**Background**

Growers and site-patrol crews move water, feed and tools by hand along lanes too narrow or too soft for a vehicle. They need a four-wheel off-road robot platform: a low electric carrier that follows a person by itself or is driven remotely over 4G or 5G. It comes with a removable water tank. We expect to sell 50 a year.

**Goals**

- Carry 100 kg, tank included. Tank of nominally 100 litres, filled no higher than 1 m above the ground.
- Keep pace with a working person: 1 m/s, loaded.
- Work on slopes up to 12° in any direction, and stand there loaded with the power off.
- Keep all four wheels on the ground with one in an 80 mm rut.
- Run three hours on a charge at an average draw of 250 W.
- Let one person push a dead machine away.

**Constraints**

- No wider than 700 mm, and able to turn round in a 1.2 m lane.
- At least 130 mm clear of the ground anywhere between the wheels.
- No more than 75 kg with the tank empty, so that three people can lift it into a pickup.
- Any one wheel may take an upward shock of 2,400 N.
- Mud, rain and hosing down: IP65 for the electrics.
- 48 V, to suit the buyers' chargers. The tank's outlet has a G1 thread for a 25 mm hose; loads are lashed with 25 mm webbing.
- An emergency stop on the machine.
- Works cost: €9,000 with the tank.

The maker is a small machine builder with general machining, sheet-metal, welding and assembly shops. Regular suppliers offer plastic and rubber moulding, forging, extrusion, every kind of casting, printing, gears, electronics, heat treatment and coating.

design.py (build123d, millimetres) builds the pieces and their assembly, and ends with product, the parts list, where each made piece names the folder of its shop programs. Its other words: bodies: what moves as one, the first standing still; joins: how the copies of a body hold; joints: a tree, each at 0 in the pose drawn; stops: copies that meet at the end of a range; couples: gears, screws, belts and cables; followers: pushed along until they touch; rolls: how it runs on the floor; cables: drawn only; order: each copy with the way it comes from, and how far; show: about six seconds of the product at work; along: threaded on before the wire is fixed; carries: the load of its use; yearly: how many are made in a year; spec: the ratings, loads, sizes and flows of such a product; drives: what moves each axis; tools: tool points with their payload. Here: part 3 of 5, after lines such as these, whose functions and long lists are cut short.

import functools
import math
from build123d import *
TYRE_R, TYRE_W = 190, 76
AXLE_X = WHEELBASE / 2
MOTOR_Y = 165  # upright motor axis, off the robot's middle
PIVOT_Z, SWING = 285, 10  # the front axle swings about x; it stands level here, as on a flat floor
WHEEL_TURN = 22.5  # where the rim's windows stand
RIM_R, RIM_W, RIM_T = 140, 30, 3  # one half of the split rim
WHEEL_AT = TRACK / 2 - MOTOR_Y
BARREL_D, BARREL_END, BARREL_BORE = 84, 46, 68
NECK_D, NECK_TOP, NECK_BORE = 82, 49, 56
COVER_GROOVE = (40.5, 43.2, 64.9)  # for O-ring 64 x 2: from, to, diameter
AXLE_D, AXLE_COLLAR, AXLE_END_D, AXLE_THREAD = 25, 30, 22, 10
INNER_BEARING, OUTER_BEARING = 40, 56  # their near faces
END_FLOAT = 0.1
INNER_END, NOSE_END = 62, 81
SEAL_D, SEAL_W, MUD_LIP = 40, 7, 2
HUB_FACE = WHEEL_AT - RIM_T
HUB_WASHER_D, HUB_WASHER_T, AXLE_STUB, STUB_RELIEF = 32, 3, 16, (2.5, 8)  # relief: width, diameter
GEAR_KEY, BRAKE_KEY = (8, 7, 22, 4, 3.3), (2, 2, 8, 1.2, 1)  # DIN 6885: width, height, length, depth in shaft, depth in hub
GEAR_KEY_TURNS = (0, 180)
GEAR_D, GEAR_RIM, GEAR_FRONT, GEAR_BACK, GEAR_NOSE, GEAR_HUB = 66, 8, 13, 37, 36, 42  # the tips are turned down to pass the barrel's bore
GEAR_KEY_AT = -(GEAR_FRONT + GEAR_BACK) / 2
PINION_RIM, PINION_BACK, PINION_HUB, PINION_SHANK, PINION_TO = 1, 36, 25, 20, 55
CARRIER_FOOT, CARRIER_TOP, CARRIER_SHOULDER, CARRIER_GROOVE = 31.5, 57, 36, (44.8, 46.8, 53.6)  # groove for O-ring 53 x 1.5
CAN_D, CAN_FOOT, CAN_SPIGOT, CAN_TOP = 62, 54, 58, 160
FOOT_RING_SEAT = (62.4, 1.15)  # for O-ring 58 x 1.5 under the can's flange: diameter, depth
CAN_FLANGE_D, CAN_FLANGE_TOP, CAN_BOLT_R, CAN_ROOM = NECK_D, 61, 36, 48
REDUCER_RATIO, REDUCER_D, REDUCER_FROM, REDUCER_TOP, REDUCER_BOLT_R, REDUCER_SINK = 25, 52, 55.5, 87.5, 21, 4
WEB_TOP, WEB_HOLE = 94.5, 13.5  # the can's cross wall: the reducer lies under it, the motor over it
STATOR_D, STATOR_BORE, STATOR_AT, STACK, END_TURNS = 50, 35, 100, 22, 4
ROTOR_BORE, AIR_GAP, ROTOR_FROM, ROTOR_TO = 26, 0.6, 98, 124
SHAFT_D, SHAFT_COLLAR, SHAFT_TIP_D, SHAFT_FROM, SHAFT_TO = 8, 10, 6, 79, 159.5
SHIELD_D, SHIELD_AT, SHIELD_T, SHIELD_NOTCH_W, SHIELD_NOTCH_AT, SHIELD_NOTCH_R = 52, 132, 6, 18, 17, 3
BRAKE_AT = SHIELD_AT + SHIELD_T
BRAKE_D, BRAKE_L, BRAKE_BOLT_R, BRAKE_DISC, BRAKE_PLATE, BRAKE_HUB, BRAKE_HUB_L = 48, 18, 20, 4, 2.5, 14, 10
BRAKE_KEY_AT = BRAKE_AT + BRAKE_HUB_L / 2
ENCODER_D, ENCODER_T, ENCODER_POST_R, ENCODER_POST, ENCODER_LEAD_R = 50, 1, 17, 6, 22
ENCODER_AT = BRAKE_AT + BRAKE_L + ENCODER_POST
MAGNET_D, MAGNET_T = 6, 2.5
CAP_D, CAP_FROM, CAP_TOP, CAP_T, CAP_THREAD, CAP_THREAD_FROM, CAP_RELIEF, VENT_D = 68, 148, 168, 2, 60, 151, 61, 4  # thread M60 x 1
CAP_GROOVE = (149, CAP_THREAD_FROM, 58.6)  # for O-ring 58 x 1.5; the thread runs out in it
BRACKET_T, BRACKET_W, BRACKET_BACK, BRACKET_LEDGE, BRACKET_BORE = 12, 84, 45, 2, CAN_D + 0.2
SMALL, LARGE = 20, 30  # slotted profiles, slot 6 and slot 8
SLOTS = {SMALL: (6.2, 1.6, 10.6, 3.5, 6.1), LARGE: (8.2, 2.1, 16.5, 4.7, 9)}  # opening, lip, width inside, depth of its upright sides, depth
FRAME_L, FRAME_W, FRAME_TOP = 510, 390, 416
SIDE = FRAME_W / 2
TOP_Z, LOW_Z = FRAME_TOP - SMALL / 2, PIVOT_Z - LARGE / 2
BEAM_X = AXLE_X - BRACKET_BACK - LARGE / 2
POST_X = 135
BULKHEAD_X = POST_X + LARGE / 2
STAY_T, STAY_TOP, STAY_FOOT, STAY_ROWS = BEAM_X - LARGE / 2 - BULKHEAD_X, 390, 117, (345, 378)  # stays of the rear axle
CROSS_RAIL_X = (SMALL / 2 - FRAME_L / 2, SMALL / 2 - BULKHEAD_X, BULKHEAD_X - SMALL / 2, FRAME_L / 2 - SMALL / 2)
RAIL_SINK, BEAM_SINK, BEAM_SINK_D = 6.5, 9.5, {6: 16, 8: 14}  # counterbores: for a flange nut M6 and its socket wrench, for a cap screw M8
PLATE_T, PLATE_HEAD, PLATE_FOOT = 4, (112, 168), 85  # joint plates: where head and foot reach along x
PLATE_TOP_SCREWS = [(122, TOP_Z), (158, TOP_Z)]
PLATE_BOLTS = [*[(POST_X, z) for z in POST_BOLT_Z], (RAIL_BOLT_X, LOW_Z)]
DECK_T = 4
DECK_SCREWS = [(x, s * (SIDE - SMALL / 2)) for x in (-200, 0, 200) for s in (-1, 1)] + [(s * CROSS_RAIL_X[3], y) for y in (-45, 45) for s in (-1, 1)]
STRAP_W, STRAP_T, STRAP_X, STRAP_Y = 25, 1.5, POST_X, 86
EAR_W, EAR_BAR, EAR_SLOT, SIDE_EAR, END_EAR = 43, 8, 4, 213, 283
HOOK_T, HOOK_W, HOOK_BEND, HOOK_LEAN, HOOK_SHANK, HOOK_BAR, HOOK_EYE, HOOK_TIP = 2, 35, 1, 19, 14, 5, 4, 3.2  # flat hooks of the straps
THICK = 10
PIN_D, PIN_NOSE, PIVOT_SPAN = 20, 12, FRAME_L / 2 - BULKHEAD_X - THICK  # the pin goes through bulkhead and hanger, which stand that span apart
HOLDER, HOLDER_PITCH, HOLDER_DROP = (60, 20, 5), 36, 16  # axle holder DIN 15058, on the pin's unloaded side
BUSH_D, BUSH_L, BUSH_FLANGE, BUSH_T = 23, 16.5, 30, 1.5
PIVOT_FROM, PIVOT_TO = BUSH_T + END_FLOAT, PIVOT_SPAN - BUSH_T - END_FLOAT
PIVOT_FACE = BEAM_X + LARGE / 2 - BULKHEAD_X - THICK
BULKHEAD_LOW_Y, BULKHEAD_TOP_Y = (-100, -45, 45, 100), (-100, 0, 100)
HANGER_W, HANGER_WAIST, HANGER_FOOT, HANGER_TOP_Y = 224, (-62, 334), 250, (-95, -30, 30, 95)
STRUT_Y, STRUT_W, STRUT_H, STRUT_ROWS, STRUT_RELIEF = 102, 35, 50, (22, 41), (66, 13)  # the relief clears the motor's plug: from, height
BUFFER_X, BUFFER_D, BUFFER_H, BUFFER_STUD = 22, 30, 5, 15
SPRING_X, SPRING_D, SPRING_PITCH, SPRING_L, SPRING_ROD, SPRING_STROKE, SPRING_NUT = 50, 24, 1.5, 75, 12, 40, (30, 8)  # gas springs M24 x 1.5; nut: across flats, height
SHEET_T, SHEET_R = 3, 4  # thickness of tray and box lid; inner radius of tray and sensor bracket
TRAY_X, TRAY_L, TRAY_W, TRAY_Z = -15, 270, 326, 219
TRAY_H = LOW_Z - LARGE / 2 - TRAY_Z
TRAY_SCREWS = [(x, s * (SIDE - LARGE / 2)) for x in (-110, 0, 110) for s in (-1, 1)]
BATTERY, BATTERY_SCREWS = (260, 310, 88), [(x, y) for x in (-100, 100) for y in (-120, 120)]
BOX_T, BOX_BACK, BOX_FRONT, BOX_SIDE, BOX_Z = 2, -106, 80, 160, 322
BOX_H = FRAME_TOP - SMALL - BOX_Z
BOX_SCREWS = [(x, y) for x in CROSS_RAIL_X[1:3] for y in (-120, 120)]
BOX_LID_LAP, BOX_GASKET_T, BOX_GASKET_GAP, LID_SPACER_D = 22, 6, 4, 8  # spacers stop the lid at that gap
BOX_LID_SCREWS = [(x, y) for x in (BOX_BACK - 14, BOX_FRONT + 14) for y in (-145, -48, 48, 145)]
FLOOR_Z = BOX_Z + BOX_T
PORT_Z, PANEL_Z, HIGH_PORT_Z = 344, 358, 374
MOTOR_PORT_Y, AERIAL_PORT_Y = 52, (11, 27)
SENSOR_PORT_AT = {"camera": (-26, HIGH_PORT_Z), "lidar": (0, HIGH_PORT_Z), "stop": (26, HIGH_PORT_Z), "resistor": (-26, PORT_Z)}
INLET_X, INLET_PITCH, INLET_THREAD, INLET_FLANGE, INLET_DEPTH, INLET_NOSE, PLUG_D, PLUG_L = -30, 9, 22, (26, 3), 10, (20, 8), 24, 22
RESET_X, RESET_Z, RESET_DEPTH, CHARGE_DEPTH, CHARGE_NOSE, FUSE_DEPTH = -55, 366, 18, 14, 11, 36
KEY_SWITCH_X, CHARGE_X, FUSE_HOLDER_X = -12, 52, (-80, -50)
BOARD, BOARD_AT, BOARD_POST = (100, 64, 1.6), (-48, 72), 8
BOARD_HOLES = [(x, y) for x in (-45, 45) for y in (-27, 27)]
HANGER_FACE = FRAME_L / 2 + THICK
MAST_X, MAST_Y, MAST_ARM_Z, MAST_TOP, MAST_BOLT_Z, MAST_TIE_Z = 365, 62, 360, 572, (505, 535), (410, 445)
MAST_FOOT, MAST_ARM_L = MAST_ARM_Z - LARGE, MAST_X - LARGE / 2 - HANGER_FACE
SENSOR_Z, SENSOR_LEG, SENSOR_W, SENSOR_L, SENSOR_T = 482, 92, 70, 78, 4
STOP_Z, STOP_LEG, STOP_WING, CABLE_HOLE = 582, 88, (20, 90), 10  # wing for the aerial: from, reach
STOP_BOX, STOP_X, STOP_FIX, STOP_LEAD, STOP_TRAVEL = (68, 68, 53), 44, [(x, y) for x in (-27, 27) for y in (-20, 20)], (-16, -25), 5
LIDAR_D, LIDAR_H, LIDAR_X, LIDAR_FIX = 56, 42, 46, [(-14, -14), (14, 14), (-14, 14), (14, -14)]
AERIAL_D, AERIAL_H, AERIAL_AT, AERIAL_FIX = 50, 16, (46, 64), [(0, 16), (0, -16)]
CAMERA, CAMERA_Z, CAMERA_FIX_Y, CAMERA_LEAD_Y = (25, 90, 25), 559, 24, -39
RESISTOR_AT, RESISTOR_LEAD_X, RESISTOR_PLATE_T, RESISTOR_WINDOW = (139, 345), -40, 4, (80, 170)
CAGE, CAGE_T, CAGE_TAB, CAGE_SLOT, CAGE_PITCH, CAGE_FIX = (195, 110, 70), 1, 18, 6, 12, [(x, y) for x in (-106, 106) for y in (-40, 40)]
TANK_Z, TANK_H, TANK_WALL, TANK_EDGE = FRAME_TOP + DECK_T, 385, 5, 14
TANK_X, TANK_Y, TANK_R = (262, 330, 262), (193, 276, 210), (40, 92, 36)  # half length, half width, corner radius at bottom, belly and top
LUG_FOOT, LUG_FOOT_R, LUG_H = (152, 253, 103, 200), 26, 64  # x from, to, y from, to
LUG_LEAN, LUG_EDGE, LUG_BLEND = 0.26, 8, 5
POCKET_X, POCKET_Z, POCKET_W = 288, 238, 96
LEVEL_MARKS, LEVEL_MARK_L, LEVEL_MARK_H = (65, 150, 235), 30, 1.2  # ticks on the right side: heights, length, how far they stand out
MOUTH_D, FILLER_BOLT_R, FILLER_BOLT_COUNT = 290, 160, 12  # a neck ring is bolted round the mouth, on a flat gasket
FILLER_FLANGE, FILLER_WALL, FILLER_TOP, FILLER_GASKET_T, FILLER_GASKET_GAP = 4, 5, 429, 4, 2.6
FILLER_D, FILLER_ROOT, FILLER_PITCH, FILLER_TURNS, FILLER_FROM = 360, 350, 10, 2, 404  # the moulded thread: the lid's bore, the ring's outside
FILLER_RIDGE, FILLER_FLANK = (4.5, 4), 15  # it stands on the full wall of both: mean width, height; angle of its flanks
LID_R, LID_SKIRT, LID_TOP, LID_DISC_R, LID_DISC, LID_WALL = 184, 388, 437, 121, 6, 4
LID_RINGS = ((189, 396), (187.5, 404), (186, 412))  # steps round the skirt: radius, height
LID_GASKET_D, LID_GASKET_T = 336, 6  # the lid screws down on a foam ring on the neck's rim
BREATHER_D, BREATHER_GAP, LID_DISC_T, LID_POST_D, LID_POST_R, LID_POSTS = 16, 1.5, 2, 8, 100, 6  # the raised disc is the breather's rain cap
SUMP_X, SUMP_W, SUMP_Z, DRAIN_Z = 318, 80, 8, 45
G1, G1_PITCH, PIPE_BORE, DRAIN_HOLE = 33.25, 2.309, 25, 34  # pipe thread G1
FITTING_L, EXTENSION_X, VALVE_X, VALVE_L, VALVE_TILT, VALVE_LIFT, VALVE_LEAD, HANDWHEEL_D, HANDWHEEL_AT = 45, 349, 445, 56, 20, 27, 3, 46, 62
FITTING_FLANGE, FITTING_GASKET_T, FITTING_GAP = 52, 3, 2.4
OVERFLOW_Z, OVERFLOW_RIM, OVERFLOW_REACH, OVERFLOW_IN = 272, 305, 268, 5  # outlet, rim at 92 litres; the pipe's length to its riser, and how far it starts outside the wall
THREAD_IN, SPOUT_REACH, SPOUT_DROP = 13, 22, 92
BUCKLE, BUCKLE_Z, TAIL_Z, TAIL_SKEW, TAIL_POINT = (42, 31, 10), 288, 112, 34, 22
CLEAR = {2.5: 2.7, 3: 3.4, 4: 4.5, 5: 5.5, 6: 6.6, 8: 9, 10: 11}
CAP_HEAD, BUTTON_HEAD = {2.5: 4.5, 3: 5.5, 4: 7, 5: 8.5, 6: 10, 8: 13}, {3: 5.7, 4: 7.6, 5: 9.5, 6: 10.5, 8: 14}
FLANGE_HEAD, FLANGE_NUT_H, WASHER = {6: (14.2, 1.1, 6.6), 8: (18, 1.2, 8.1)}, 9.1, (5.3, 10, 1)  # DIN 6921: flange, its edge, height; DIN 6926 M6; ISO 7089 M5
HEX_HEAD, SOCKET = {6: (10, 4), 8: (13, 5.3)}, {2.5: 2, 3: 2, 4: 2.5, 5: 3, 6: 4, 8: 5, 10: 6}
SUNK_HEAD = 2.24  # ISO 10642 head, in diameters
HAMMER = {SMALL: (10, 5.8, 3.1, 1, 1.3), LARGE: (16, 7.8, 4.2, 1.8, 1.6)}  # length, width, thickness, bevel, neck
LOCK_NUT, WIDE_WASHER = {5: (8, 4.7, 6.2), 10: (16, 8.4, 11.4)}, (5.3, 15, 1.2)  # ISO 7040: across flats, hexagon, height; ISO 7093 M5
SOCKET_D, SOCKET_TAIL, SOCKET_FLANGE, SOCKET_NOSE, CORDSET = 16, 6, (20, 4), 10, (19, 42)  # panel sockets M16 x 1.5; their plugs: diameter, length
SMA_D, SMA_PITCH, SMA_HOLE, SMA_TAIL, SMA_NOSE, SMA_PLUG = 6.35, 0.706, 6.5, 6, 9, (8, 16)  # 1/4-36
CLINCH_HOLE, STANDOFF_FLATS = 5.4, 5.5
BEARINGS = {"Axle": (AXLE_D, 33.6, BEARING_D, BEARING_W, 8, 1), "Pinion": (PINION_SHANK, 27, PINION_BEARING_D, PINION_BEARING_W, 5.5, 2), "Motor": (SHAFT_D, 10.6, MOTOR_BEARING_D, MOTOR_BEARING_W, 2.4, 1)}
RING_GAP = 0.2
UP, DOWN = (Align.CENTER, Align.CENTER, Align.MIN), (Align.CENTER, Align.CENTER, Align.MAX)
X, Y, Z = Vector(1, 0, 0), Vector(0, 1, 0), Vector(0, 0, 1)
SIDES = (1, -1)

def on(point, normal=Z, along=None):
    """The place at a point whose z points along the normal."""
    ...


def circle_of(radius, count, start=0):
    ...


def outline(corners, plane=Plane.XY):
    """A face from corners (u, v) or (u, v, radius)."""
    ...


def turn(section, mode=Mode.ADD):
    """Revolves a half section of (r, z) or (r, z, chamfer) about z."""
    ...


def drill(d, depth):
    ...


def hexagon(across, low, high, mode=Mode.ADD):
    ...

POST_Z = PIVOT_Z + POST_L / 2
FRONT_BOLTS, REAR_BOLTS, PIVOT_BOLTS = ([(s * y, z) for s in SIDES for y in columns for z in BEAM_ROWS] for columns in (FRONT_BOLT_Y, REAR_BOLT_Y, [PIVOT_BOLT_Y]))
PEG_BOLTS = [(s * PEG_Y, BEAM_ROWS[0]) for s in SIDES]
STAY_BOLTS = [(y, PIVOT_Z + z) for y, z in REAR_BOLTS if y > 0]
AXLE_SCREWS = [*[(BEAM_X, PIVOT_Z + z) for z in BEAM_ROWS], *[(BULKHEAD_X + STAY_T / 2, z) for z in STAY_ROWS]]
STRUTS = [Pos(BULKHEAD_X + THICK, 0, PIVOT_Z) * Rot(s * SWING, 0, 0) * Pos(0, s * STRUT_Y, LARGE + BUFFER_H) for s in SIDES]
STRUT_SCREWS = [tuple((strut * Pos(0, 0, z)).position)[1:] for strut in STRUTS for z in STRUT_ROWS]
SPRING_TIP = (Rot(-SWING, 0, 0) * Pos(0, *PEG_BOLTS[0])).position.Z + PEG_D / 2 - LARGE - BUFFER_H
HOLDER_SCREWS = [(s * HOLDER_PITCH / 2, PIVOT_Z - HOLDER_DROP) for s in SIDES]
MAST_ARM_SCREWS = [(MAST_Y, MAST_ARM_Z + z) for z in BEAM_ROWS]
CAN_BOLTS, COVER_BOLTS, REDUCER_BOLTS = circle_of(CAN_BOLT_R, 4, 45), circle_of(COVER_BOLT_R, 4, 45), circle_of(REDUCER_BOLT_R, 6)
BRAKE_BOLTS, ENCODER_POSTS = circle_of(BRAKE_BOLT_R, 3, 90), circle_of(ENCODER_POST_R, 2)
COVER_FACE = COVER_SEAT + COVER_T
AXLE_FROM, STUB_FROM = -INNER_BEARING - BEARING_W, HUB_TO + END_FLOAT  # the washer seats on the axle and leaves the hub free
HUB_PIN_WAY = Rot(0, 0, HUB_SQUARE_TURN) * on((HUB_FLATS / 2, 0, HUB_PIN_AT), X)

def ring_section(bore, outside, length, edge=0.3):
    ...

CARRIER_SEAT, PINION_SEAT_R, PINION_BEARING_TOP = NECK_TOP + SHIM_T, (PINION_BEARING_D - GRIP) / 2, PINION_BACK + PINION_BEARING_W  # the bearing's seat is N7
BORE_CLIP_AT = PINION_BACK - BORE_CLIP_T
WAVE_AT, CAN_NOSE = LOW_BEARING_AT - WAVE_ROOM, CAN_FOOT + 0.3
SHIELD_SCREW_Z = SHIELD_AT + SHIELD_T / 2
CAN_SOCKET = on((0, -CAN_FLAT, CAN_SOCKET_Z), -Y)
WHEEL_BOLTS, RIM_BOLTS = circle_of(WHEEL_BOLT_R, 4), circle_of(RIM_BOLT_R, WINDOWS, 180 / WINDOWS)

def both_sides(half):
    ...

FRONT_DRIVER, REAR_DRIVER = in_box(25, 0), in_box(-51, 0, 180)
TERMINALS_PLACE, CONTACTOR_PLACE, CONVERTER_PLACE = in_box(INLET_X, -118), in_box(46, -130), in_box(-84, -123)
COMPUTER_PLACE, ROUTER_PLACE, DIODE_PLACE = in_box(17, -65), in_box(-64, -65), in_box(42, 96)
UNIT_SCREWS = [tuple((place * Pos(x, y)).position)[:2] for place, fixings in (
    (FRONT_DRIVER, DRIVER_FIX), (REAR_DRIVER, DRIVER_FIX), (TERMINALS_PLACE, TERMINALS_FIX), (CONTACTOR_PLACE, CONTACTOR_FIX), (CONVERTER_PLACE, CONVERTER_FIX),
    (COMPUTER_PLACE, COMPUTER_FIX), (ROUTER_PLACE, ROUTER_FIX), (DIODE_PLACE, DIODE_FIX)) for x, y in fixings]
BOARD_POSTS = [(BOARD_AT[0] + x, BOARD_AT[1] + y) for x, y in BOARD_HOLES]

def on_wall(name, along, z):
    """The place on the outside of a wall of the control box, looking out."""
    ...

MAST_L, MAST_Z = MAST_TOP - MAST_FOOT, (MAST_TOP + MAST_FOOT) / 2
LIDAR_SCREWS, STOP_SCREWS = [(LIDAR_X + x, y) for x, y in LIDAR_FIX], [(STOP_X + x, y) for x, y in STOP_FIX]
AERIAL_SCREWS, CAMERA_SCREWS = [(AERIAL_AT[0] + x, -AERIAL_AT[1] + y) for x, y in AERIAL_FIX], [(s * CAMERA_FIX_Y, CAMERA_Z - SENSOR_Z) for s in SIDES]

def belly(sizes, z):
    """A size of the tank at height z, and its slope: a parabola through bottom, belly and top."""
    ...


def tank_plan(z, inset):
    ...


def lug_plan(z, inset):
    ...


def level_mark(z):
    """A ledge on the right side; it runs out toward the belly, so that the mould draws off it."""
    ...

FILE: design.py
@functools.cache
def tank_body(inset):
    """The closed tank as the mould shapes it, or with an inset the room in it."""
    with BuildPart() as lug:
        loft([lug_plan(z, inset) for z in (TANK_H - 4 * TANK_WALL, TANK_H + LUG_H - inset)], ruled=True)
        fillet(lug.edges().group_by(Axis.Z)[-1], LUG_EDGE - inset)
    with BuildPart() as pocket:  # hand hold in each end; the overflow comes out in the rear one
        with Locations((POCKET_X - inset, 0, POCKET_Z - inset)):
            Box(100, POCKET_W + 2 * inset, TANK_H, align=(Align.MIN, Align.CENTER, Align.MIN))
        fillet(pocket.edges(), 6 + inset)
    with BuildPart() as sump:
        with Locations((SUMP_X - inset, 0, SUMP_Z + inset)):
            Box(100, SUMP_W - 2 * inset, 140, align=(Align.MAX, Align.CENTER, Align.MIN))
        fillet(sump.edges(), 11 - inset)
    with BuildPart() as body:
        loft([tank_plan(inset + (TANK_H - 2 * inset) * k / 8, inset) for k in range(9)])
        fillet(body.faces().sort_by(Axis.Z)[0].edges() + body.faces().sort_by(Axis.Z)[-1].edges(), TANK_EDGE - inset)
        with PolarLocations(0, 2):
            add([lug.part, lug.part.mirror(Plane.YZ)])
        fillet(body.edges(Select.LAST).filter_by(lambda edge: edge.bounding_box().max.Z < TANK_H + 1), LUG_BLEND + inset)
        with PolarLocations(0, 2):
            add(pocket.part, mode=Mode.SUBTRACT)
        fillet(body.edges(Select.LAST).filter_by(GeomType.BSPLINE), LUG_EDGE - inset)
        add(sump.part)
        if inset:  # and round the sump's foot
            fillet(body.edges(Select.LAST).filter_by(GeomType.BSPLINE).filter_by(lambda edge: abs(edge.position_at(0).Y) < SUMP_W), inset - 1)
        else:
            for z in LEVEL_MARKS:
                level_mark(z)
    return body.part


FILLER_BOLTS = circle_of(FILLER_BOLT_R, FILLER_BOLT_COUNT)
FILLER_SEAT, LID_CEILING = TANK_H + FILLER_GASKET_GAP, LID_TOP - LID_WALL
LID_THREAD_FROM = FILLER_FROM - FILLER_RIDGE[0] - END_FLOAT  # the gasket lifts the lid against the ring's lower flank


def filler_thread(wall, out, start):
    """A right-handed ridge that rises from +x, outside (1) or inside (-1) a wall of that radius."""
    (width, height), middle, lean = FILLER_RIDGE, (FILLER_D + FILLER_ROOT) / 4, math.tan(math.radians(FILLER_FLANK))
    flank = [(r, width / 2 - out * (r - middle) * lean) for r in (wall - out, wall + out * height)]
    with BuildPart() as half_turn:
        sweep(outline(both_sides(flank), Plane.XZ), path=Edge.make_helix(FILLER_PITCH, FILLER_PITCH / 2, middle), is_frenet=True)
    for k in range(2 * FILLER_TURNS):
        add(Location((0, 0, start + k * FILLER_PITCH / 2), (0, 0, 180 * k)) * half_turn.part)


def make_tank():
    with BuildPart() as tank:
        add(tank_body(0))
        add(tank_body(TANK_WALL), mode=Mode.SUBTRACT)
        with Locations((0, 0, TANK_H)):
            drill(MOUTH_D, TANK_WALL + 1)
            with Locations(*FILLER_BOLTS):
                drill(CLEAR[5], TANK_WALL + 1)
        with Locations(on((SUMP_X, 0, DRAIN_Z), X), on((-POCKET_X, 0, OVERFLOW_Z), -X)):
            drill(DRAIN_HOLE, TANK_WALL + 1)
    return tank.part


def make_filler_gasket():
    with BuildPart() as gasket:
        with BuildSketch():
            Circle(FILLER_ROOT / 2)
            Circle(MOUTH_D / 2, mode=Mode.SUBTRACT)
            with Locations(*FILLER_BOLTS):
                Circle(CLEAR[5] / 2, mode=Mode.SUBTRACT)
        extrude(amount=FILLER_GASKET_T)
    return gasket.part


def make_filler_ring():
    root, flange = FILLER_ROOT / 2, FILLER_SEAT + FILLER_FLANGE
    with BuildPart() as ring:
        turn([(MOUTH_D / 2, FILLER_SEAT), (root, FILLER_SEAT), (root, FILLER_TOP, 0.8), (root - FILLER_WALL, FILLER_TOP, 0.8), (root - FILLER_WALL, flange, 2), (MOUTH_D / 2, flange, 1)])
        with Locations(*[(x, y, flange) for x, y in FILLER_BOLTS]):
            drill(CLEAR[5], FILLER_FLANGE)
        filler_thread(root, 1, FILLER_FROM)
    return ring.part


def make_tank_lid():
    """The tank breathes both ways by the valve in its middle and the gap round the rain cap."""
    steps, cap, eaves = [*LID_RINGS, (LID_R, LID_TOP)], LID_TOP + LID_DISC, LID_TOP + BREATHER_GAP
    section = [(BREATHER_D / 2, LID_CEILING), (FILLER_D / 2, LID_CEILING), (FILLER_D / 2, steps[0][1]), (steps[0][0] - LID_WALL, LID_SKIRT), (steps[0][0], LID_SKIRT, 2),
               *[corner for (r, z), (inner, _) in zip(steps, steps[1:]) for corner in ((r, z, 1), (inner, z))], (LID_R, LID_TOP, 4), (BREATHER_D / 2, LID_TOP)]
    with BuildPart() as lid:
        revolve(outline(section, Plane.XZ), axis=Axis.Z)
        with Locations((0, 0, LID_TOP)), PolarLocations(LID_POST_R, LID_POSTS):
            Cylinder(LID_POST_D / 2, LID_DISC - LID_DISC_T, align=UP)
        revolve(outline([(0, cap - LID_DISC_T), (LID_DISC_R - LID_DISC_T, cap - LID_DISC_T), (LID_DISC_R - LID_DISC_T, eaves), (LID_DISC_R, eaves), (LID_DISC_R, cap, 2), (0, cap)], Plane.XZ), axis=Axis.Z)
        filler_thread(FILLER_D / 2, -1, LID_THREAD_FROM)
    return lid.part


def make_lid_gasket():
    """It is sprung in behind the lid's thread."""
    with BuildPart() as gasket:
        with BuildSketch():
            Circle(FILLER_D / 2)
            Circle(LID_GASKET_D / 2, mode=Mode.SUBTRACT)
        extrude(amount=LID_GASKET_T)
    return gasket.part


def make_lid_valve():
    """Its bead springs out behind the wall; the lips that let air in and out are not drawn"""
    stem, behind = BREATHER_D / 2, -LID_WALL
    with BuildPart() as valve:
        turn([(0, behind - 2), (stem - 1, behind - 2), (stem + 1, behind), (stem, behind), (stem, 0), (stem + 4, 0), (stem + 4, 3, 1), (0, 3)])
    return valve.part


def make_tank_fitting():
    """G1 tank connector; its flange and gasket lie inside the wall, whose outside is z = 0."""
    seat = -TANK_WALL - FITTING_GAP
    with BuildPart() as fitting:
        turn([(PIPE_BORE / 2, seat - 5), (FITTING_FLANGE / 2, seat - 5, 1), (FITTING_FLANGE / 2, seat), (G1 / 2, seat), (G1 / 2, FITTING_L, 1), (PIPE_BORE / 2, FITTING_L)])
    return fitting.part


def make_overflow_pipe():
    """Pushed into its tank fitting, it runs to the middle of the tank and turns up to the highest level."""
    with BuildPart() as pipe:
        with BuildLine(Plane.XZ) as way:
            FilletPolyline((0, 0), (OVERFLOW_REACH, 0), (OVERFLOW_REACH, OVERFLOW_RIM - OVERFLOW_Z), radius=20)
        with BuildSketch(Plane.YZ):
            Circle(PIPE_BORE / 2)
            Circle(PIPE_BORE / 2 - 2, mode=Mode.SUBTRACT)
        sweep(path=way.line)
    return pipe.part


def make_overflow_valve():
    """It is pushed on the fitting's end and keeps mud out; the lips that let water out are not drawn"""
    with BuildPart() as valve:
        turn([(G1 / 2, -12), (G1 / 2 + 2, -12), (G1 / 2 + 2, 3, 1), (0, 3), (0, 0), (G1 / 2, 0)])
    return valve.part


EXTENSION_L = VALVE_X - VALVE_L / 2 + THREAD_IN - EXTENSION_X
FITTING_IN = SUMP_X + FITTING_L - EXTENSION_X


def make_drain_extension():
    with BuildPart() as pipe:
        turn([(G1 / 2, 0), (20, 0, 1), (20, FITTING_IN + 6, 2), (G1 / 2, FITTING_IN + 6), (G1 / 2, EXTENSION_L, 1), (PIPE_BORE / 2, EXTENSION_L), (PIPE_BORE / 2, FITTING_IN), (G1 / 2, FITTING_IN)])
    return pipe.part


VALVE_PLUG_R, VALVE_PLUG_H = PIPE_BORE / 2 + 1.5, PIPE_BORE / 2 + 2.5


def make_valve_body():
    """The water runs along x; the spindle stands along z."""
    roof = VALVE_PLUG_H + VALVE_LIFT
    with BuildPart() as body:
        turn([(0, -VALVE_PLUG_H - 5), (VALVE_PLUG_R + 3, -VALVE_PLUG_H - 5, 3), (VALVE_PLUG_R + 3, roof + 3, 3), (8, roof + 3), (8, roof + 12, 1), (0, roof + 12)])
        with BuildSketch(Plane.YZ):
            RegularPolygon(19, 8, major_radius=False)
        extrude(amount=VALVE_L / 2, both=True)
        Cylinder(PIPE_BORE / 2, VALVE_L, rotation=(0, 90, 0), mode=Mode.SUBTRACT)
        with Locations(*[on((s * VALVE_L / 2, 0, 0), s * X) for s in SIDES]):
            drill(G1, THREAD_IN)
        turn([(0, -VALVE_PLUG_H), (VALVE_PLUG_R, -VALVE_PLUG_H), (VALVE_PLUG_R, roof), (4, roof), (4, roof + 12), (0, roof + 12)], Mode.SUBTRACT)
    return body.part


def make_valve_spindle():
    with BuildPart() as spindle:
        turn([(0, -VALVE_PLUG_H), (VALVE_PLUG_R - 0.03, -VALVE_PLUG_H), (VALVE_PLUG_R - 0.03, VALVE_PLUG_H), (4, VALVE_PLUG_H), (4, HANDWHEEL_AT + 4), (0, HANDWHEEL_AT + 4)])
        with BuildSketch(Plane.XY.offset(HANDWHEEL_AT - 2)):
            Circle(HANDWHEEL_D / 2 - 3)
            with PolarLocations(HANDWHEEL_D / 4 + 1, 6):
                Circle(4.5, mode=Mode.SUBTRACT)
        extrude(amount=4)
        with Locations((0, 0, HANDWHEEL_AT)):
            Torus(HANDWHEEL_D / 2 - 3, 3)
    return spindle.part


def make_spout():
    """G1 hose elbow: screwed in along -x, it points down."""
    bend = SPOUT_REACH - 2
    with BuildPart() as spout:
        with BuildLine(Plane.XZ) as way:
            FilletPolyline((0, 0), (SPOUT_REACH, 0), (SPOUT_REACH, -SPOUT_DROP), radius=bend)
        with BuildSketch(Plane.YZ):
            Circle(PIPE_BORE / 2 + 1)
            Circle(PIPE_BORE / 2 - 1.5, mode=Mode.SUBTRACT)
        sweep(path=way.line)
        with BuildSketch(Plane.YZ.offset(1)):
            Circle(G1 / 2)
            Circle(PIPE_BORE / 2 - 1.5, mode=Mode.SUBTRACT)
        extrude(amount=-THREAD_IN - 1)
    return spout.part


# ================================================================ straps: each runs from an end of the deck, round a lug, to a side

def strap_on(sizes, z, lift=0):
    """Where a strap lies on the tank's side or end at height z: reach, height, and the way square to it."""
    reach, slope = belly(sizes, z)
    out, up = 1 / math.hypot(1, slope), -slope / math.hypot(1, slope)
    return reach + lift * out, z + lift * up, out, up


HOOK_KNEE = (HOOK_BEND + HOOK_T / 2, HOOK_T)  # from the top corner of the ear's end
HOOK_ALONG = math.sin(math.radians(HOOK_LEAN)), math.cos(math.radians(HOOK_LEAN))


def on_hook(ear, along, out=0):
    """Reach and height of a point so far up the hook's shank, and so far out of its middle."""
    return ear + HOOK_KNEE[0] + along * HOOK_ALONG[0] + out * HOOK_ALONG[1], HOOK_KNEE[1] + along * HOOK_ALONG[1] - out * HOOK_ALONG[0]


def make_strap_hook():
    """x points out from the ear's end. It passes under the ear's bar, and its tip stands up in the slot."""
    t, back, low = HOOK_T, -EAR_BAR - HOOK_BEND, -DECK_T
    shift = t / 2 * math.tan(math.radians(HOOK_LEAN / 2))
    with BuildPart() as hook:
        extrude(outline([(back, low + HOOK_TIP), (back, low, HOOK_BEND), (HOOK_BEND, low, HOOK_BEND), (HOOK_BEND, HOOK_KNEE[1] + shift), on_hook(0, HOOK_SHANK, -t / 2), on_hook(0, HOOK_SHANK, t / 2),
                         (HOOK_BEND + t, HOOK_KNEE[1] - shift), (HOOK_BEND + t, low - t, HOOK_BEND + t), (back - t, low - t, HOOK_BEND + t), (back - t, low + HOOK_TIP)], Plane.XZ), amount=HOOK_W / 2, both=True)
        with Locations(*[(0, s * (STRAP_W + HOOK_W) / 2, 0) for s in SIDES]):  # the tongue is as wide as the strap
            Box(4 * EAR_BAR, HOOK_W, 2 * DECK_T, align=DOWN, mode=Mode.SUBTRACT)
        x, z = on_hook(0, HOOK_SHANK - HOOK_BAR - HOOK_EYE / 2)
        with BuildSketch(Plane((x, 0, z), x_dir=Y, z_dir=(HOOK_ALONG[1], 0, -HOOK_ALONG[0]))):
            SlotCenterToCenter(STRAP_W + 1, HOOK_EYE)
        extrude(amount=t, both=True, mode=Mode.SUBTRACT)
    return hook.part


def strap_rise(sizes, ear, top):
    """From the hook straight to where it meets the belly, then along it."""
    start, low = on_hook(ear, HOOK_SHANK + STRAP_T / 2, -STRAP_T / 2)
    meet = low + TANK_H * math.sqrt((start - belly(sizes, low)[0]) / (4 * sizes[1] - 2 * (sizes[0] + sizes[2])))
    reach, _, out, up = strap_on(sizes, meet)
    count = round((top - meet) / 24)
    return [(start + (reach - start) * k, low + (meet - low) * k, out, up) for k in (0, 1 / 3, 2 / 3)] + [strap_on(sizes, meet + (top - meet) * k / count) for k in range(count + 1)]


def strap_shoulder(sizes):
    """Over the rounded top edge."""
    reach, slope = belly(sizes, TANK_H)
    bend = math.atan2(1, -slope)
    centre = reach - TANK_EDGE * math.tan(bend / 2)
    return [(centre + TANK_EDGE * math.sin(a), TANK_H - TANK_EDGE * (1 - math.cos(a)), math.sin(a), math.cos(a)) for a in (bend, bend / 2, 0)]


def strap_loop(plane, ear):
    """The eye that its maker sews round the hook's bar."""
    with BuildSketch(plane) as eye:
        with Locations(Location(on_hook(ear, HOOK_SHANK - HOOK_BAR / 2), -HOOK_LEAN)):
            RectangleRounded(HOOK_T + 2 * STRAP_T, HOOK_BAR + 2 * STRAP_T, STRAP_T)
            Rectangle(HOOK_T, HOOK_BAR, mode=Mode.SUBTRACT)
    extrude(eye.sketch, amount=STRAP_W / 2 + 0.3, both=True)


def webbing(stations):
    """A band through stations (one edge's point, the way across, the way out of its face)."""
    loft([Face(Wire.make_polygon([p, p + across * STRAP_W, p + across * STRAP_W + out * STRAP_T, p + out * STRAP_T])) for p, across, out in stations])


def long_strap(skew):
    """At the +x, +y corner; its loose tail hangs aside by skew."""
    x0, _, y0, _ = LUG_FOOT
    stations = [(Vector(r, STRAP_Y - STRAP_W / 2, z), Y, Vector(out, 0, up)) for r, z, out, up in [*strap_rise(TANK_X, END_EAR, TANK_H - 22), *strap_shoulder(TANK_X)]]
    corner = Vector(x0 + LUG_FOOT_R, y0 + LUG_FOOT_R, TANK_H)
    round_lug = [(corner + X * 60, 0, 0), (corner + X * 40, 0, 14), (corner + X * 20, 0, 34), (corner, 0, 52), (corner, 30, 68), (corner, 60, 68), (corner, 90, 52), (corner + Y * 20, 90, 34), (corner + Y * 40, 90, 14), (corner + Y * 58, 90, 0)]
    for centre, heading, lean in round_lug:  # it stands up against the lug to pass the lid
        away, lean = Vector(-math.sin(math.radians(heading)), -math.cos(math.radians(heading)), 0), math.radians(lean)
        foot = STRAP_W * (math.cos(lean) - LUG_LEAN * math.sin(lean)) + (x0 - STRAP_X - STRAP_W / 2) * (1 - math.sin(lean)) + 0.3
        stations.append((centre + away * (LUG_FOOT_R + foot), Z * math.sin(lean) - away * math.cos(lean), away * math.sin(lean) + Z * math.cos(lean)))
    down = [*strap_shoulder(TANK_Y)[::-1], *[strap_on(TANK_Y, z, lift) for z, lift in ((TANK_H - 22, 0), (BUCKLE_Z + 50, 0), (BUCKLE_Z + 26, 0.3), (BUCKLE_Z, 2), (BUCKLE_Z - 26, 2.5), (BUCKLE_Z - 55, 3.5))]]
    down += [(TANK_Y[1] + 5 + k / 2, BUCKLE_Z - 85 + (TAIL_Z - BUCKLE_Z + 85) * k / 3, 1, 0) for k in range(4)]
    for r, z, out, up in down:
        aside = skew * max(0, (BUCKLE_Z - 26 - z) / (BUCKLE_Z - 26 - TAIL_Z)) ** 1.3
        stations.append((Vector(STRAP_X - STRAP_W / 2 + aside, r, z), X, Vector(0, out, up)))
    with BuildPart() as strap:
        webbing(stations)
        tip, way = stations[-1][0] + X * STRAP_W / 2, math.copysign(STRAP_W, skew)  # the end is cut on the slant
        slant = [(tip.X + way, tip.Z - TAIL_POINT / 2), (tip.X - 2 * way, tip.Z - TAIL_POINT / 2), (tip.X - 2 * way, tip.Z + 2.5 * TAIL_POINT)]
        extrude(outline(slant, Plane.XZ.offset(-tip.Y)), amount=5, both=True, mode=Mode.SUBTRACT)
        strap_loop(Plane.XZ.offset(-STRAP_Y), END_EAR)
    return strap.part

def make_left_strap():
    with BuildPart() as strap:
        add(long_strap(-TAIL_SKEW))
    return strap.part


def make_right_strap():
    with BuildPart() as strap:
        mirror(long_strap(TAIL_SKEW), about=Plane.YZ)
    return strap.part


def make_strap_tether():
    """The short end, from its hook at the deck's side up to the buckle."""
    with BuildPart() as tether:
        webbing([(Vector(-STRAP_W / 2, r, z), X, Vector(0, out, up)) for r, z, out, up in strap_rise(TANK_Y, SIDE_EAR, BUCKLE_Z - 4)])
        strap_loop(Plane.YZ, SIDE_EAR)
    return tether.part


def make_strap_buckle():
    length, width, height = BUCKLE
    with BuildPart() as buckle:
        extrude(outline([(-length / 2, 0), (length / 2, 0), (length / 2, 0.7 * height, 2), (0, height, 10), (-length / 2, 0.7 * height, 2)], Plane.YZ), amount=width / 2, both=True)
        Box(STRAP_W + 0.6, length, 3.8, align=UP, mode=Mode.SUBTRACT)
        with Locations((0, -length / 4, 0), (0, length / 2 - 7, 0)):  # before and behind the cam lever
            Box(STRAP_W + 0.6, 4, height, align=UP, mode=Mode.SUBTRACT)
    return buckle.part


# ================================================================ standard parts

def flanged_hexagon(d, height):
    flange, edge, _ = FLANGE_HEAD[d]
    across = HEX_HEAD[d][0]
    turn([(0, 0), (flange / 2, 0), (flange / 2, edge), (across / 2, 2 * edge), (0, 2 * edge)])
    hexagon(across, 0, height)


def make_screw(standard, d, length):
    tip = [(0, -length), (d / 2, -length, 0.1 * d)]
    with BuildPart() as screw:
        if standard == "ISO4762":
            top = d
            turn([*tip, (d / 2, 0), (CAP_HEAD[d] / 2, 0), (CAP_HEAD[d] / 2, top, 0.1 * d), (0, top)])
        elif standard == "ISO7380":
            top, r = 0.55 * d, BUTTON_HEAD[d] / 2
            turn([*tip, (d / 2, 0), (r, 0), (r, 0.15 * top), (0.9 * r, 0.4 * top), (0.7 * r, 0.75 * top), (0.42 * r, top), (0, top)])
        elif standard == "ISO10642":
            top = 0
            turn([*tip, (d / 2, -(SUNK_HEAD - 1) * d / 2), (SUNK_HEAD * d / 2, 0), (0, 0)])
        else:
            turn([*tip, (d / 2, 0), (0, 0)])
        if standard == "DIN6921":
            flanged_hexagon(d, FLANGE_HEAD[d][2])
        else:
            hexagon(SOCKET[d], top - 0.4 * d, top, Mode.SUBTRACT)
    return screw.part


def make_lock_nut():
    with BuildPart() as nut:
        flanged_hexagon(6, 7)
        turn([(0, 7), (4.7, 7), (4, FLANGE_NUT_H), (0, FLANGE_NUT_H)])
        Cylinder(3, FLANGE_NUT_H, align=UP, mode=Mode.SUBTRACT)
    return nut.part


def make_nylon_nut(d):
    across, flats, height = LOCK_NUT[d]
    with BuildPart() as nut:
        hexagon(across, 0, flats)
        turn([(0, flats), (0.47 * across, flats), (0.4 * across, height), (0, height)])
        Cylinder(d / 2, height, align=UP, mode=Mode.SUBTRACT)
    return nut.part


def make_hammer_nut(size, d):
    """Turned and tight; the slot runs along x and the lips bear on z = 0."""
    length, width, thick, bevel, neck = HAMMER[size]
    with BuildPart() as nut:
        turn([(0, -thick), (length / 2, -thick, bevel), (length / 2, 0), (width / 2, 0), (width / 2, neck), (0, neck)])
        Box(width, length, 3 * thick, mode=Mode.INTERSECT)
        Cylinder(d / 2, 3 * thick, mode=Mode.SUBTRACT)
    return nut.part


def make_ring(bore, outside, width, edge=0.3):
    with BuildPart() as ring:
        turn(ring_section(bore, outside, width, edge))
    return ring.part


def ball_rows(kind, play=0, mode=Mode.ADD):
    """Each row of balls is drawn as a ring"""
    bore, _, outside, width, ball, rows = BEARINGS[kind]
    with Locations(*[up((k + 0.5) * width / rows) for k in range(rows)]):
        Torus((bore + outside) / 4, ball / 2 + play, mode=mode)


def make_inner_ring(kind):
    bore, split, _, width, *_ = BEARINGS[kind]
    with BuildPart() as ring:
        turn(ring_section(bore, split, width, 0.2))
        ball_rows(kind, RING_GAP / 2, Mode.SUBTRACT)
    return ring.part


def make_outer_ring(kind):
    _, split, outside, width, *_ = BEARINGS[kind]
    with BuildPart() as ring:
        turn(ring_section(split + RING_GAP, outside, width, 0.2))
        ball_rows(kind)
    return ring.part


def make_o_ring(groove_d, cord):
    with BuildPart() as ring:
        Torus((groove_d + cord) / 2, cord / 2)
    return ring.part


def make_key(key):
    with BuildPart() as part:
        with BuildSketch():
            SlotOverall(key[2], key[0])
        extrude(amount=key[1])
    return part.part


def make_magnet():
    with BuildPart() as magnet:
        turn([(0, 0), (MAGNET_D / 2, 0, 0.2), (MAGNET_D / 2, MAGNET_T, 0.2), (0, MAGNET_T)])
    return magnet.part


def make_encoder_standoff():
    with BuildPart() as standoff:
        hexagon(5, 0, ENCODER_POST)
        Cylinder(1.25, 6, align=DOWN)
        with Locations((0, 0, ENCODER_POST)):
            drill(2.5, 4.5)
    return standoff.part


def make_clinch_nut():
    with BuildPart() as nut:
        turn([(2, -0.9), (CLINCH_HOLE / 2, -0.9), (CLINCH_HOLE / 2, 0), (3.95, 0), (3.95, 2), (2, 2)])
    return nut.part


def make_board_standoff():
    with BuildPart() as standoff:
        turn([(1.5, 0), *[(0.59 * STANDOFF_FLATS, z, 0.08 * STANDOFF_FLATS) for z in (0, BOARD_POST)], (1.5, BOARD_POST)])
        with BuildSketch():
            RegularPolygon(STANDOFF_FLATS / 2, 6, major_radius=False, rotation=30)
        extrude(amount=BOARD_POST, mode=Mode.INTERSECT)
    return standoff.part


def make_pivot_bush():
    with BuildPart() as bush:
        turn([(PIN_D / 2, BUSH_T - BUSH_L), (BUSH_D / 2, BUSH_T - BUSH_L, 0.7), (BUSH_D / 2, 0), (BUSH_FLANGE / 2, 0), (BUSH_FLANGE / 2, BUSH_T), (PIN_D / 2, BUSH_T, 0.4)])
    return bush.part


def make_buffer():
    with BuildPart() as buffer:
        turn([(0, -BUFFER_STUD), (3, -BUFFER_STUD, 0.6), (3, 0), (BUFFER_D / 2, 0), (BUFFER_D / 2, BUFFER_H, 1), (0, BUFFER_H)])
    return buffer.part


# ================================================================ where every copy stands

def at(x, y, z, angle=0):
    return Location((x, y, z), (0, 0, angle))


def within(frames, *places):
    return [frame * place for frame in frames for place in places]


def level(points, z, way=Z):
    return [on((x, y, z), way) for x, y in points]


def key_place(key, shaft_d, middle):
    return on((shaft_d / 2 - key[3], 0, middle), X, Z)


def up(z):
    return Pos(0, 0, z)


def down(z):
    return on((0, 0, z), -Z)


CORNERS = {"front left": (1, 1), "front right": (1, -1), "rear left": (-1, 1), "rear right": (-1, -1)}
DRIVES = [at(sx * AXLE_X, sy * MOTOR_Y, TYRE_R, 90 - 90 * sy) for sx, sy in CORNERS.values()]  # +y toward the wheel
BRACKETS = [at(sx * AXLE_X, sy * MOTOR_Y, TYRE_R, 90 + 90 * sx) for sx, sy in CORNERS.values()]
OUTBOARD, INBOARD = within(DRIVES, Rot(-90, 0, 0)), within(DRIVES, Rot(90, 0, 0))
COVERS = within(DRIVES, Rot(-90, 0, 0), Rot(90, 0, 0))
WHEELS = within(OUTBOARD, Rot(0, 0, WHEEL_TURN))
PLATES = {sx: [on((0, sy * (SIDE + PLATE_T / 2) + sx * PLATE_T / 2, 0), -sx * Y, sx * X) for sy in SIDES] for sx in SIDES}
PIVOT = on((BULKHEAD_X + THICK, 0, PIVOT_Z), X)
GAS_SPRINGS, PEGS = within(STRUTS, Pos(SPRING_X, 0, SPRING_TIP + SPRING_STROKE)), within([PIVOT], *level(PEG_BOLTS, PIVOT_FACE))
TRAY, TANK = at(TRAY_X, 0, TRAY_Z), up(TANK_Z)
SENSORS, STOP_SHELF = at(MAST_X + LARGE / 2, MAST_Y, SENSOR_Z), on((MAST_X - LARGE / 2 - SENSOR_T, MAST_Y, STOP_Z), -Z)
STOP_BUTTON, AERIAL = STOP_SHELF * on((STOP_X, 0, 0), -Z), STOP_SHELF * on((AERIAL_AT[0], -AERIAL_AT[1], 0), -Z)
LIDAR, CAMERA_PLACE = SENSORS * Pos(LIDAR_X, 0, SENSOR_T), SENSORS * Pos(SENSOR_T, 0, CAMERA_Z - SENSOR_Z)
RESISTOR_FACE = MAST_X + LARGE / 2 + RESISTOR_PLATE_T
RESISTOR_PLACE = on((RESISTOR_FACE, *RESISTOR_AT), X, Z)
CONTROLLER = at(*BOARD_AT, FLOOR_Z + BOARD_POST)
BOX_TOP, BOX_LID_Z = BOX_Z + BOX_H, BOX_Z + BOX_H + BOX_GASKET_GAP
KEY_SWITCH, CHARGE_SOCKET, *FUSE_HOLDERS = (on_wall("left", x, PANEL_Z) for x in (KEY_SWITCH_X, CHARGE_X, *FUSE_HOLDER_X))
INLET, RESET_BUTTON = on_wall("right", INLET_X, PORT_Z), on_wall("right", RESET_X, RESET_Z)
MOTOR_PORTS = [on_wall(wall, s * MOTOR_PORT_Y, HIGH_PORT_Z) for wall in ("front", "back") for s in SIDES]
SENSOR_PORTS, AERIAL_PORTS = {name: on_wall("front", *place) for name, place in SENSOR_PORT_AT.items()}, [on_wall("front", y, PORT_Z) for y in AERIAL_PORT_Y]
PLUG_AT, SMA_PLUG_AT = SOCKET_FLANGE[1] + 2, SMA_NOSE - 5
DRAIN, OVERFLOW = on((SUMP_X, 0, TANK_Z + DRAIN_Z), X), on((-POCKET_X, 0, TANK_Z + OVERFLOW_Z), -X)
VALVE_WAY = Y * -math.cos(math.radians(VALVE_TILT)) + Z * math.sin(math.radians(VALVE_TILT))
VALVE = on((VALVE_X, 0, TANK_Z + DRAIN_Z), VALVE_WAY, X)
TANK_SIDES = [TANK, TANK * Rot(0, 0, 180)]
BUCKLE_Y, _, BUCKLE_OUT, BUCKLE_UP = strap_on(TANK_Y, BUCKLE_Z)


def on_plates(points, along, ends=SIDES):
    return [on((sx * x, sy * (SIDE + PLATE_T), z), sy * Y, along) for sy in SIDES for sx in ends for x, z in points]


PLATE_SCREWS = [on((sx * x, sy * (SIDE + PLATE_T), z), sy * Y) for sy in SIDES for sx, points in ((1, PLATE_BOLTS), (-1, [*PLATE_BOLTS, (POST_X, LOW_Z)])) for x, z in points]


# screws into hammer nuts: the screw, the profile, what they clamp, and their places with x along the slot
SLOT_SCREWS = {
    "Plate top": (("ISO4762", 5, 10), SMALL, PLATE_T, on_plates(PLATE_TOP_SCREWS, X)),
    "Deck": (("ISO10642", 4, 8), SMALL, DECK_T, [on((x, y, TANK_Z), Z, X if abs(y) > abs(x) - SIDE / 2 else Y) for x, y in DECK_SCREWS]),
    "Bulkhead top": (("ISO4762", 5, 16), SMALL, THICK, [on((BULKHEAD_X + THICK, y, TOP_Z), X) for y in BULKHEAD_TOP_Y]),
    "Bulkhead": (("ISO7380", 6, 16), LARGE, THICK, [on((BULKHEAD_X + THICK, y, LOW_Z), X) for y in BULKHEAD_LOW_Y]),
    "Hanger": (("ISO4762", 5, 16), SMALL, THICK, [on((HANGER_FACE, y, TOP_Z), X) for y in HANGER_TOP_Y]),
    "Box": (("ISO7380", 5, 8), SMALL, BOX_T, [on((x, y, BOX_TOP - BOX_T), -Z, Y) for x, y in BOX_SCREWS]),
    "Tray": (("ISO7380", 6, 10), LARGE, SHEET_T, within([TRAY], *level(TRAY_SCREWS, TRAY_H - SHEET_T, -Z))),
}
WASHERED = ("Plate top", "Bulkhead top", "Hanger", "Box")  # with a washer these fill their nuts and stay off the slot's floor
SCREWS = {
    **{f"{name} screw": (screw, within(places, up(WASHER[2] if name in WASHERED else 0))) for name, (screw, _, _, places) in SLOT_SCREWS.items()},
    "Rail screw": (("ISO4762", 5, 25), [on((x, s * (SIDE - RAIL_SINK), TOP_Z), s * Y) for s in SIDES for x in CROSS_RAIL_X]),
    "Cross rail screw": (("ISO4762", 8, 50), on_plates([(POST_X, LOW_Z)], X, [1])),
    "Plate screw": (("ISO7380", 6, 35), PLATE_SCREWS),  # low heads outside, clear of the swinging tyres
    "Beam end screw": (("ISO4762", 8, 20), on_plates(AXLE_SCREWS, X, [-1])),
    "Bracket screw": (("ISO4762", 8, 30), [on((BEAM_X - LARGE / 2 + BEAM_SINK, y, PIVOT_Z + z), -X) for y, z in FRONT_BOLTS]),
    "Stay screw": (("ISO10642", 8, 55), [on((-BULKHEAD_X, s * y, z), X) for s in SIDES for y, z in STAY_BOLTS]),
    "Pivot hub screw": (("ISO4762", 8, 30), within([PIVOT], *level(PIVOT_BOLTS, PIVOT_FACE - LARGE + BEAM_SINK, -Z))),
    "Peg screw": (("ISO4762", 8, 35), within(PEGS, down(BEAM_SINK - LARGE))),
    "Holder screw": (("ISO4762", 8, 16), [on((HANGER_FACE + HOLDER[2], y, z), X) for y, z in HOLDER_SCREWS]),
    "Strut screw": (("ISO4762", 8, 20), [on((x, y, z), way) for x, way in ((BULKHEAD_X, -X), (HANGER_FACE, X)) for y, z in STRUT_SCREWS]),
    "Cover screw": (("ISO4762", 4, 16), within(COVERS, *level(COVER_BOLTS, COVER_FACE))),
    "Motor screw": (("ISO4762", 5, 35), within(DRIVES, *level(CAN_BOLTS, CAN_FLANGE_TOP + BRACKET_T))),
    "Reducer screw": (("ISO4762", 4, 35), within(DRIVES, *level(REDUCER_BOLTS, REDUCER_FROM + REDUCER_SINK, -Z))),
    "Shield screw": (("ISO10642", 3, 10), within(DRIVES, *[on((s * CAN_D / 2, 0, SHIELD_SCREW_Z), s * X) for s in SIDES])),
    "Brake screw": (("ISO4762", 3, 22), within(DRIVES, *level(BRAKE_BOLTS, BRAKE_AT + BRAKE_L))),  # they end inside the shield, as the phase lugs lie under it
    "Encoder screw": (("ISO4762", 2.5, 5), within(DRIVES, *level(ENCODER_POSTS, ENCODER_AT + ENCODER_T))),
    "Wheel bolt": (("DIN6921", 8, 16), within(WHEELS, *level(WHEEL_BOLTS, WHEEL_AT + RIM_T))),
    "Rim bolt": (("DIN6921", 6, 16), within(WHEELS, *level(RIM_BOLTS, WHEEL_AT + RIM_T))),
    "Battery screw": (("ISO7380", 6, 12), within([TRAY], *level(BATTERY_SCREWS, 0, -Z))),
    "Unit screw": (("ISO7380", 4, 8), level(UNIT_SCREWS, BOX_Z, -Z)),
    "Standoff screw": (("ISO7380", 3, 6), level(BOARD_POSTS, BOX_Z, -Z)),
    "Board screw": (("ISO7380", 3, 5), within([CONTROLLER], *level(BOARD_HOLES, BOARD[2]))),
    "Box lid screw": (("ISO7380", 4, 12), level(BOX_LID_SCREWS, BOX_LID_Z + SHEET_T)),
    "Resistor screw": (("ISO7380", 6, 16), within([RESISTOR_PLACE], *level(CAGE_FIX, CAGE_T))),
    "Mast arm screw": (("ISO4762", 8, 25), [on((HANGER_FACE - THICK, y, z), -X) for y, z in MAST_ARM_SCREWS]),
    "Mast screw": (("ISO4762", 8, 50), [on((RESISTOR_FACE, y, z), X) for y, z in MAST_ARM_SCREWS]),
    "Sensor bracket screw": (("ISO4762", 6, 50), [on((MAST_X - LARGE / 2 - SENSOR_T, MAST_Y, z), -X) for z in MAST_BOLT_Z]),
    "Sensor screw": (("ISO7380", 4, 10), within([SENSORS], *level(LIDAR_SCREWS, 0, -Z))),
    "Camera screw": (("ISO7380", 4, 10), within([SENSORS], *[on((0, y, z), -X) for y, z in CAMERA_SCREWS])),
    "Stop button screw": (("ISO7380", 4, 10), within([STOP_SHELF], *level(STOP_SCREWS + AERIAL_SCREWS, SENSOR_T))),
    "Filler screw": (("ISO7380", 5, 20), within([TANK], *level(FILLER_BOLTS, FILLER_SEAT + FILLER_FLANGE))),
}
PLACES = {
    **{name: places for name, (_, places) in SCREWS.items()},
    **{f"{name} nut": within(places, up(-clamped - SLOTS[size][1])) for name, (_, size, clamped, places) in SLOT_SCREWS.items()},
    **{f"{name} washer": SLOT_SCREWS[name][3] for name in WASHERED},
    # frame
    "Deck rail": [on((0, s * (SIDE - SMALL / 2), TOP_Z), s * Y) for s in SIDES],
    "Deck cross rail": [at(x, 0, TOP_Z, 90) for x in CROSS_RAIL_X],
    "Post": [on((sx * POST_X, sy * (SIDE - LARGE / 2), POST_Z), -sy * Y, Z) for sy in SIDES for sx in SIDES],
    "Lower rail": [on((0, s * (SIDE - LARGE / 2), LOW_Z), -s * Y) for s in SIDES],
    "Lower cross rail": [at(POST_X, 0, LOW_Z, 90)],
    "Fixed beam": [at(-BEAM_X, 0, PIVOT_Z, -90)],
    "Swing beam": [at(BEAM_X, 0, PIVOT_Z, 90)],
    "Front joint plate": PLATES[1],
    "Rear joint plate": PLATES[-1],
    "Plate nut": within(PLATE_SCREWS, down(BEAM_SINK - LARGE - PLATE_T)),
    "Beam stay": [on((-BULKHEAD_X - STAY_T * (1 + s) / 2, 0, 0), s * X, s * Y) for s in SIDES],
    "Deck": [up(FRAME_TOP)],
    # pivot
    "Bulkhead": [on((BULKHEAD_X + THICK, 0, 0), -X, -Y)],
    "Hanger": [on((HANGER_FACE - THICK, 0, 0), X)],
    "Pivot pin": [PIVOT],
    "Axle holder": [on((HANGER_FACE, 0, PIVOT_Z - HOLDER_DROP), X)],
    "Pivot hub": [PIVOT],
    "Pivot bush": within([PIVOT], down(PIVOT_FROM), up(PIVOT_TO)),
    "Strut": STRUTS,
    "Buffer": within(STRUTS, on((BUFFER_X, 0, 0), -Z)),
    **dict.fromkeys(("Gas spring body", "Gas spring rod"), GAS_SPRINGS),
    "Gas spring nut": within(STRUTS, Pos(SPRING_X, 0, STRUT_H)),
    "Spring peg": PEGS,
    # drives, along the axle
    "Drive bracket": BRACKETS,
    "Gear housing": DRIVES,
    "Inner cover": INBOARD,
    "Outer cover": OUTBOARD,
    "Cover shim": within(COVERS, up(BARREL_END)),
    "Cover O-ring": within(COVERS, up(sum(COVER_GROOVE[:2]) / 2)),
    "Shaft seal": within(OUTBOARD, down(NOSE_END - MUD_LIP)),
    **dict.fromkeys(("Axle bearing inner ring", "Axle bearing outer ring"), within(WHEELS, up(OUTER_BEARING), down(-INNER_BEARING))),
    "Axle": WHEELS,
    "Gear key": within(WHEELS, *[Rot(0, 0, angle) * key_place(GEAR_KEY, AXLE_D, GEAR_KEY_AT) for angle in GEAR_KEY_TURNS]),
    "Bevel wheel": within(WHEELS, down(0)),
    "Gear spacer": within(WHEELS, down(-GEAR_BACK)),
    # drives, along the motor
    **dict.fromkeys(("Pinion carrier", "Motor can", "Motor cap", "Reducer case", "Reducer output", "Reducer input", "Bevel pinion", "Rotor shaft", "End shield"), DRIVES),
    "Carrier shim": within(DRIVES, up(NECK_TOP)),
    "Carrier O-ring": within(DRIVES, up(sum(CARRIER_GROOVE[:2]) / 2)),
    **dict.fromkeys(("Pinion bearing inner ring", "Pinion bearing outer ring"), within(DRIVES, up(PINION_BACK))),
    "Pinion circlip": within(DRIVES, up(PINION_BEARING_TOP)),
    "Carrier circlip": within(DRIVES, up(BORE_CLIP_AT)),
    "Can O-ring": within(DRIVES, up(CARRIER_TOP - FOOT_RING_SEAT[1] / 2)),
    "Wave washer": within(DRIVES, up(WAVE_AT)),
    "Cap O-ring": within(DRIVES, up(sum(CAP_GROOVE[:2]) / 2)),
    "Vent plug": within(DRIVES, up(CAP_TOP)),
    **dict.fromkeys(("Stator", "Stator windings"), within(DRIVES, up(STATOR_AT))),
    "Lead guard": within(DRIVES, up(STATOR_AT + STACK)),
    "Rotor": within(DRIVES, up(ROTOR_FROM)),
    **dict.fromkeys(("Motor bearing inner ring", "Motor bearing outer ring"), within(DRIVES, up(SHIELD_AT), down(WEB_TOP))),
    **dict.fromkeys(("Brake body", "Brake plate", "Brake disc"), within(DRIVES, up(BRAKE_AT))),
    "Brake key": within(DRIVES, key_place(BRAKE_KEY, SHAFT_D, BRAKE_KEY_AT)),
    "Encoder magnet": within(DRIVES, up(SHAFT_TO - MAGNET_T)),
    "Encoder standoff": within(DRIVES, *level(ENCODER_POSTS, BRAKE_AT + BRAKE_L)),
    "Encoder board": within(DRIVES, down(ENCODER_AT + ENCODER_T)),
    "Motor socket": within(DRIVES, CAN_SOCKET),
    "Motor plug": within(DRIVES, CAN_SOCKET * up(PLUG_AT)),
    # wheels
    "Wheel hub": WHEELS,
    "Hub washer": within(WHEELS, up(STUB_FROM)),
    "Hub nut": within(WHEELS, up(STUB_FROM + HUB_WASHER_T)),
    **dict.fromkeys(("Hub pin", "Pin clip"), within(WHEELS, HUB_PIN_WAY)),
    "Rim half": within(WHEELS, up(WHEEL_AT), down(WHEEL_AT)),
    "Rim nut": within(WHEELS, *level(RIM_BOLTS, HUB_FACE, -Z)),
    **dict.fromkeys(("Tyre", "Inner tube"), within(WHEELS, up(WHEEL_AT))),
    # electrics
    "Battery tray": [TRAY],
    "Battery": [TRAY * up(SHEET_T)],
    "Control box": [up(BOX_Z)],
    "Box gasket": [up(BOX_TOP)],
    "Lid spacer": level(BOX_LID_SCREWS, BOX_TOP),
    "Box lid": [up(BOX_LID_Z)],
    "Clinch nut": level(BOX_LID_SCREWS, BOX_TOP - BOX_T, -Z),
    "Board standoff": level(BOARD_POSTS, FLOOR_Z),
    "Controller board": [CONTROLLER],
    "Motor driver": [FRONT_DRIVER, REAR_DRIVER],
    "Terminal block": [TERMINALS_PLACE],
    "Charge diode": [DIODE_PLACE],
    "Contactor": [CONTACTOR_PLACE],
    "Converter": [CONVERTER_PLACE],
    "Computer": [COMPUTER_PLACE],
    "Router": [ROUTER_PLACE],
    **dict.fromkeys(("Braking resistor", "Resistor guard"), [RESISTOR_PLACE]),
    "Resistor nut": within([RESISTOR_PLACE], *level(CAGE_FIX, -RESISTOR_PLATE_T, -Z)),
    "Battery inlet": [INLET],
    "Battery inlet nut": [INLET * down(-BOX_T)],
    "Battery plug": [INLET * up(INLET_FLANGE[1] + 1)],
    **dict.fromkeys(("Key switch body", "Key switch lock", "Key switch contacts"), [KEY_SWITCH]),
    "Switch nut": [KEY_SWITCH * down(-BOX_T)],
    **dict.fromkeys(("Charge socket", "Charge cap"), [CHARGE_SOCKET]),
    "Charge socket nut": [CHARGE_SOCKET * down(-BOX_T)],
    "Fuse holder": FUSE_HOLDERS,
    "Reset button": [RESET_BUTTON],
    "Reset button nut": [RESET_BUTTON * down(-BOX_T)],
    "Box socket": MOTOR_PORTS,
    "Box plug": within(MOTOR_PORTS, up(PLUG_AT)),
    "Sensor socket": list(SENSOR_PORTS.values()),
    "Sensor plug": within(SENSOR_PORTS.values(), up(PLUG_AT)),
    "Socket nut": within([*MOTOR_PORTS, *SENSOR_PORTS.values(), *FUSE_HOLDERS], down(-BOX_T)),
    "Aerial socket": AERIAL_PORTS,
    "Aerial socket nut": within(AERIAL_PORTS, down(-BOX_T)),
    "Aerial plug": within(AERIAL_PORTS, up(SMA_PLUG_AT)),
    # mast
    "Mast arm": [at(HANGER_FACE + MAST_ARM_L / 2, MAST_Y, MAST_ARM_Z)],
    "Mast": [on((MAST_X, MAST_Y, MAST_Z), X, Z)],
    "Resistor plate": [on((MAST_X + LARGE / 2, 0, 0), X)],
    "Sensor bracket": [SENSORS],
    "Stop bracket": [STOP_SHELF],
    "Sensor bracket nut": [on((MAST_X + LARGE / 2 + SENSOR_T, MAST_Y, z), X) for z in MAST_BOLT_Z],
    "Stop button body": [STOP_BUTTON],
    "Stop button head": [STOP_BUTTON * up(STOP_BOX[2])],
    "Lidar": [LIDAR],
    "Aerial": [AERIAL],
    "Camera": [CAMERA_PLACE],
    "Cable tie": [at(MAST_X, MAST_Y, z) for z in MAST_TIE_Z],
    # tank
    **dict.fromkeys(("Tank", "Filler ring", "Tank lid"), [TANK]),
    "Filler gasket": [TANK * up(TANK_H)],
    "Filler washer": within([TANK], *level(FILLER_BOLTS, TANK_H - TANK_WALL, -Z)),
    "Filler nut": within([TANK], *level(FILLER_BOLTS, TANK_H - TANK_WALL - WIDE_WASHER[2], -Z)),
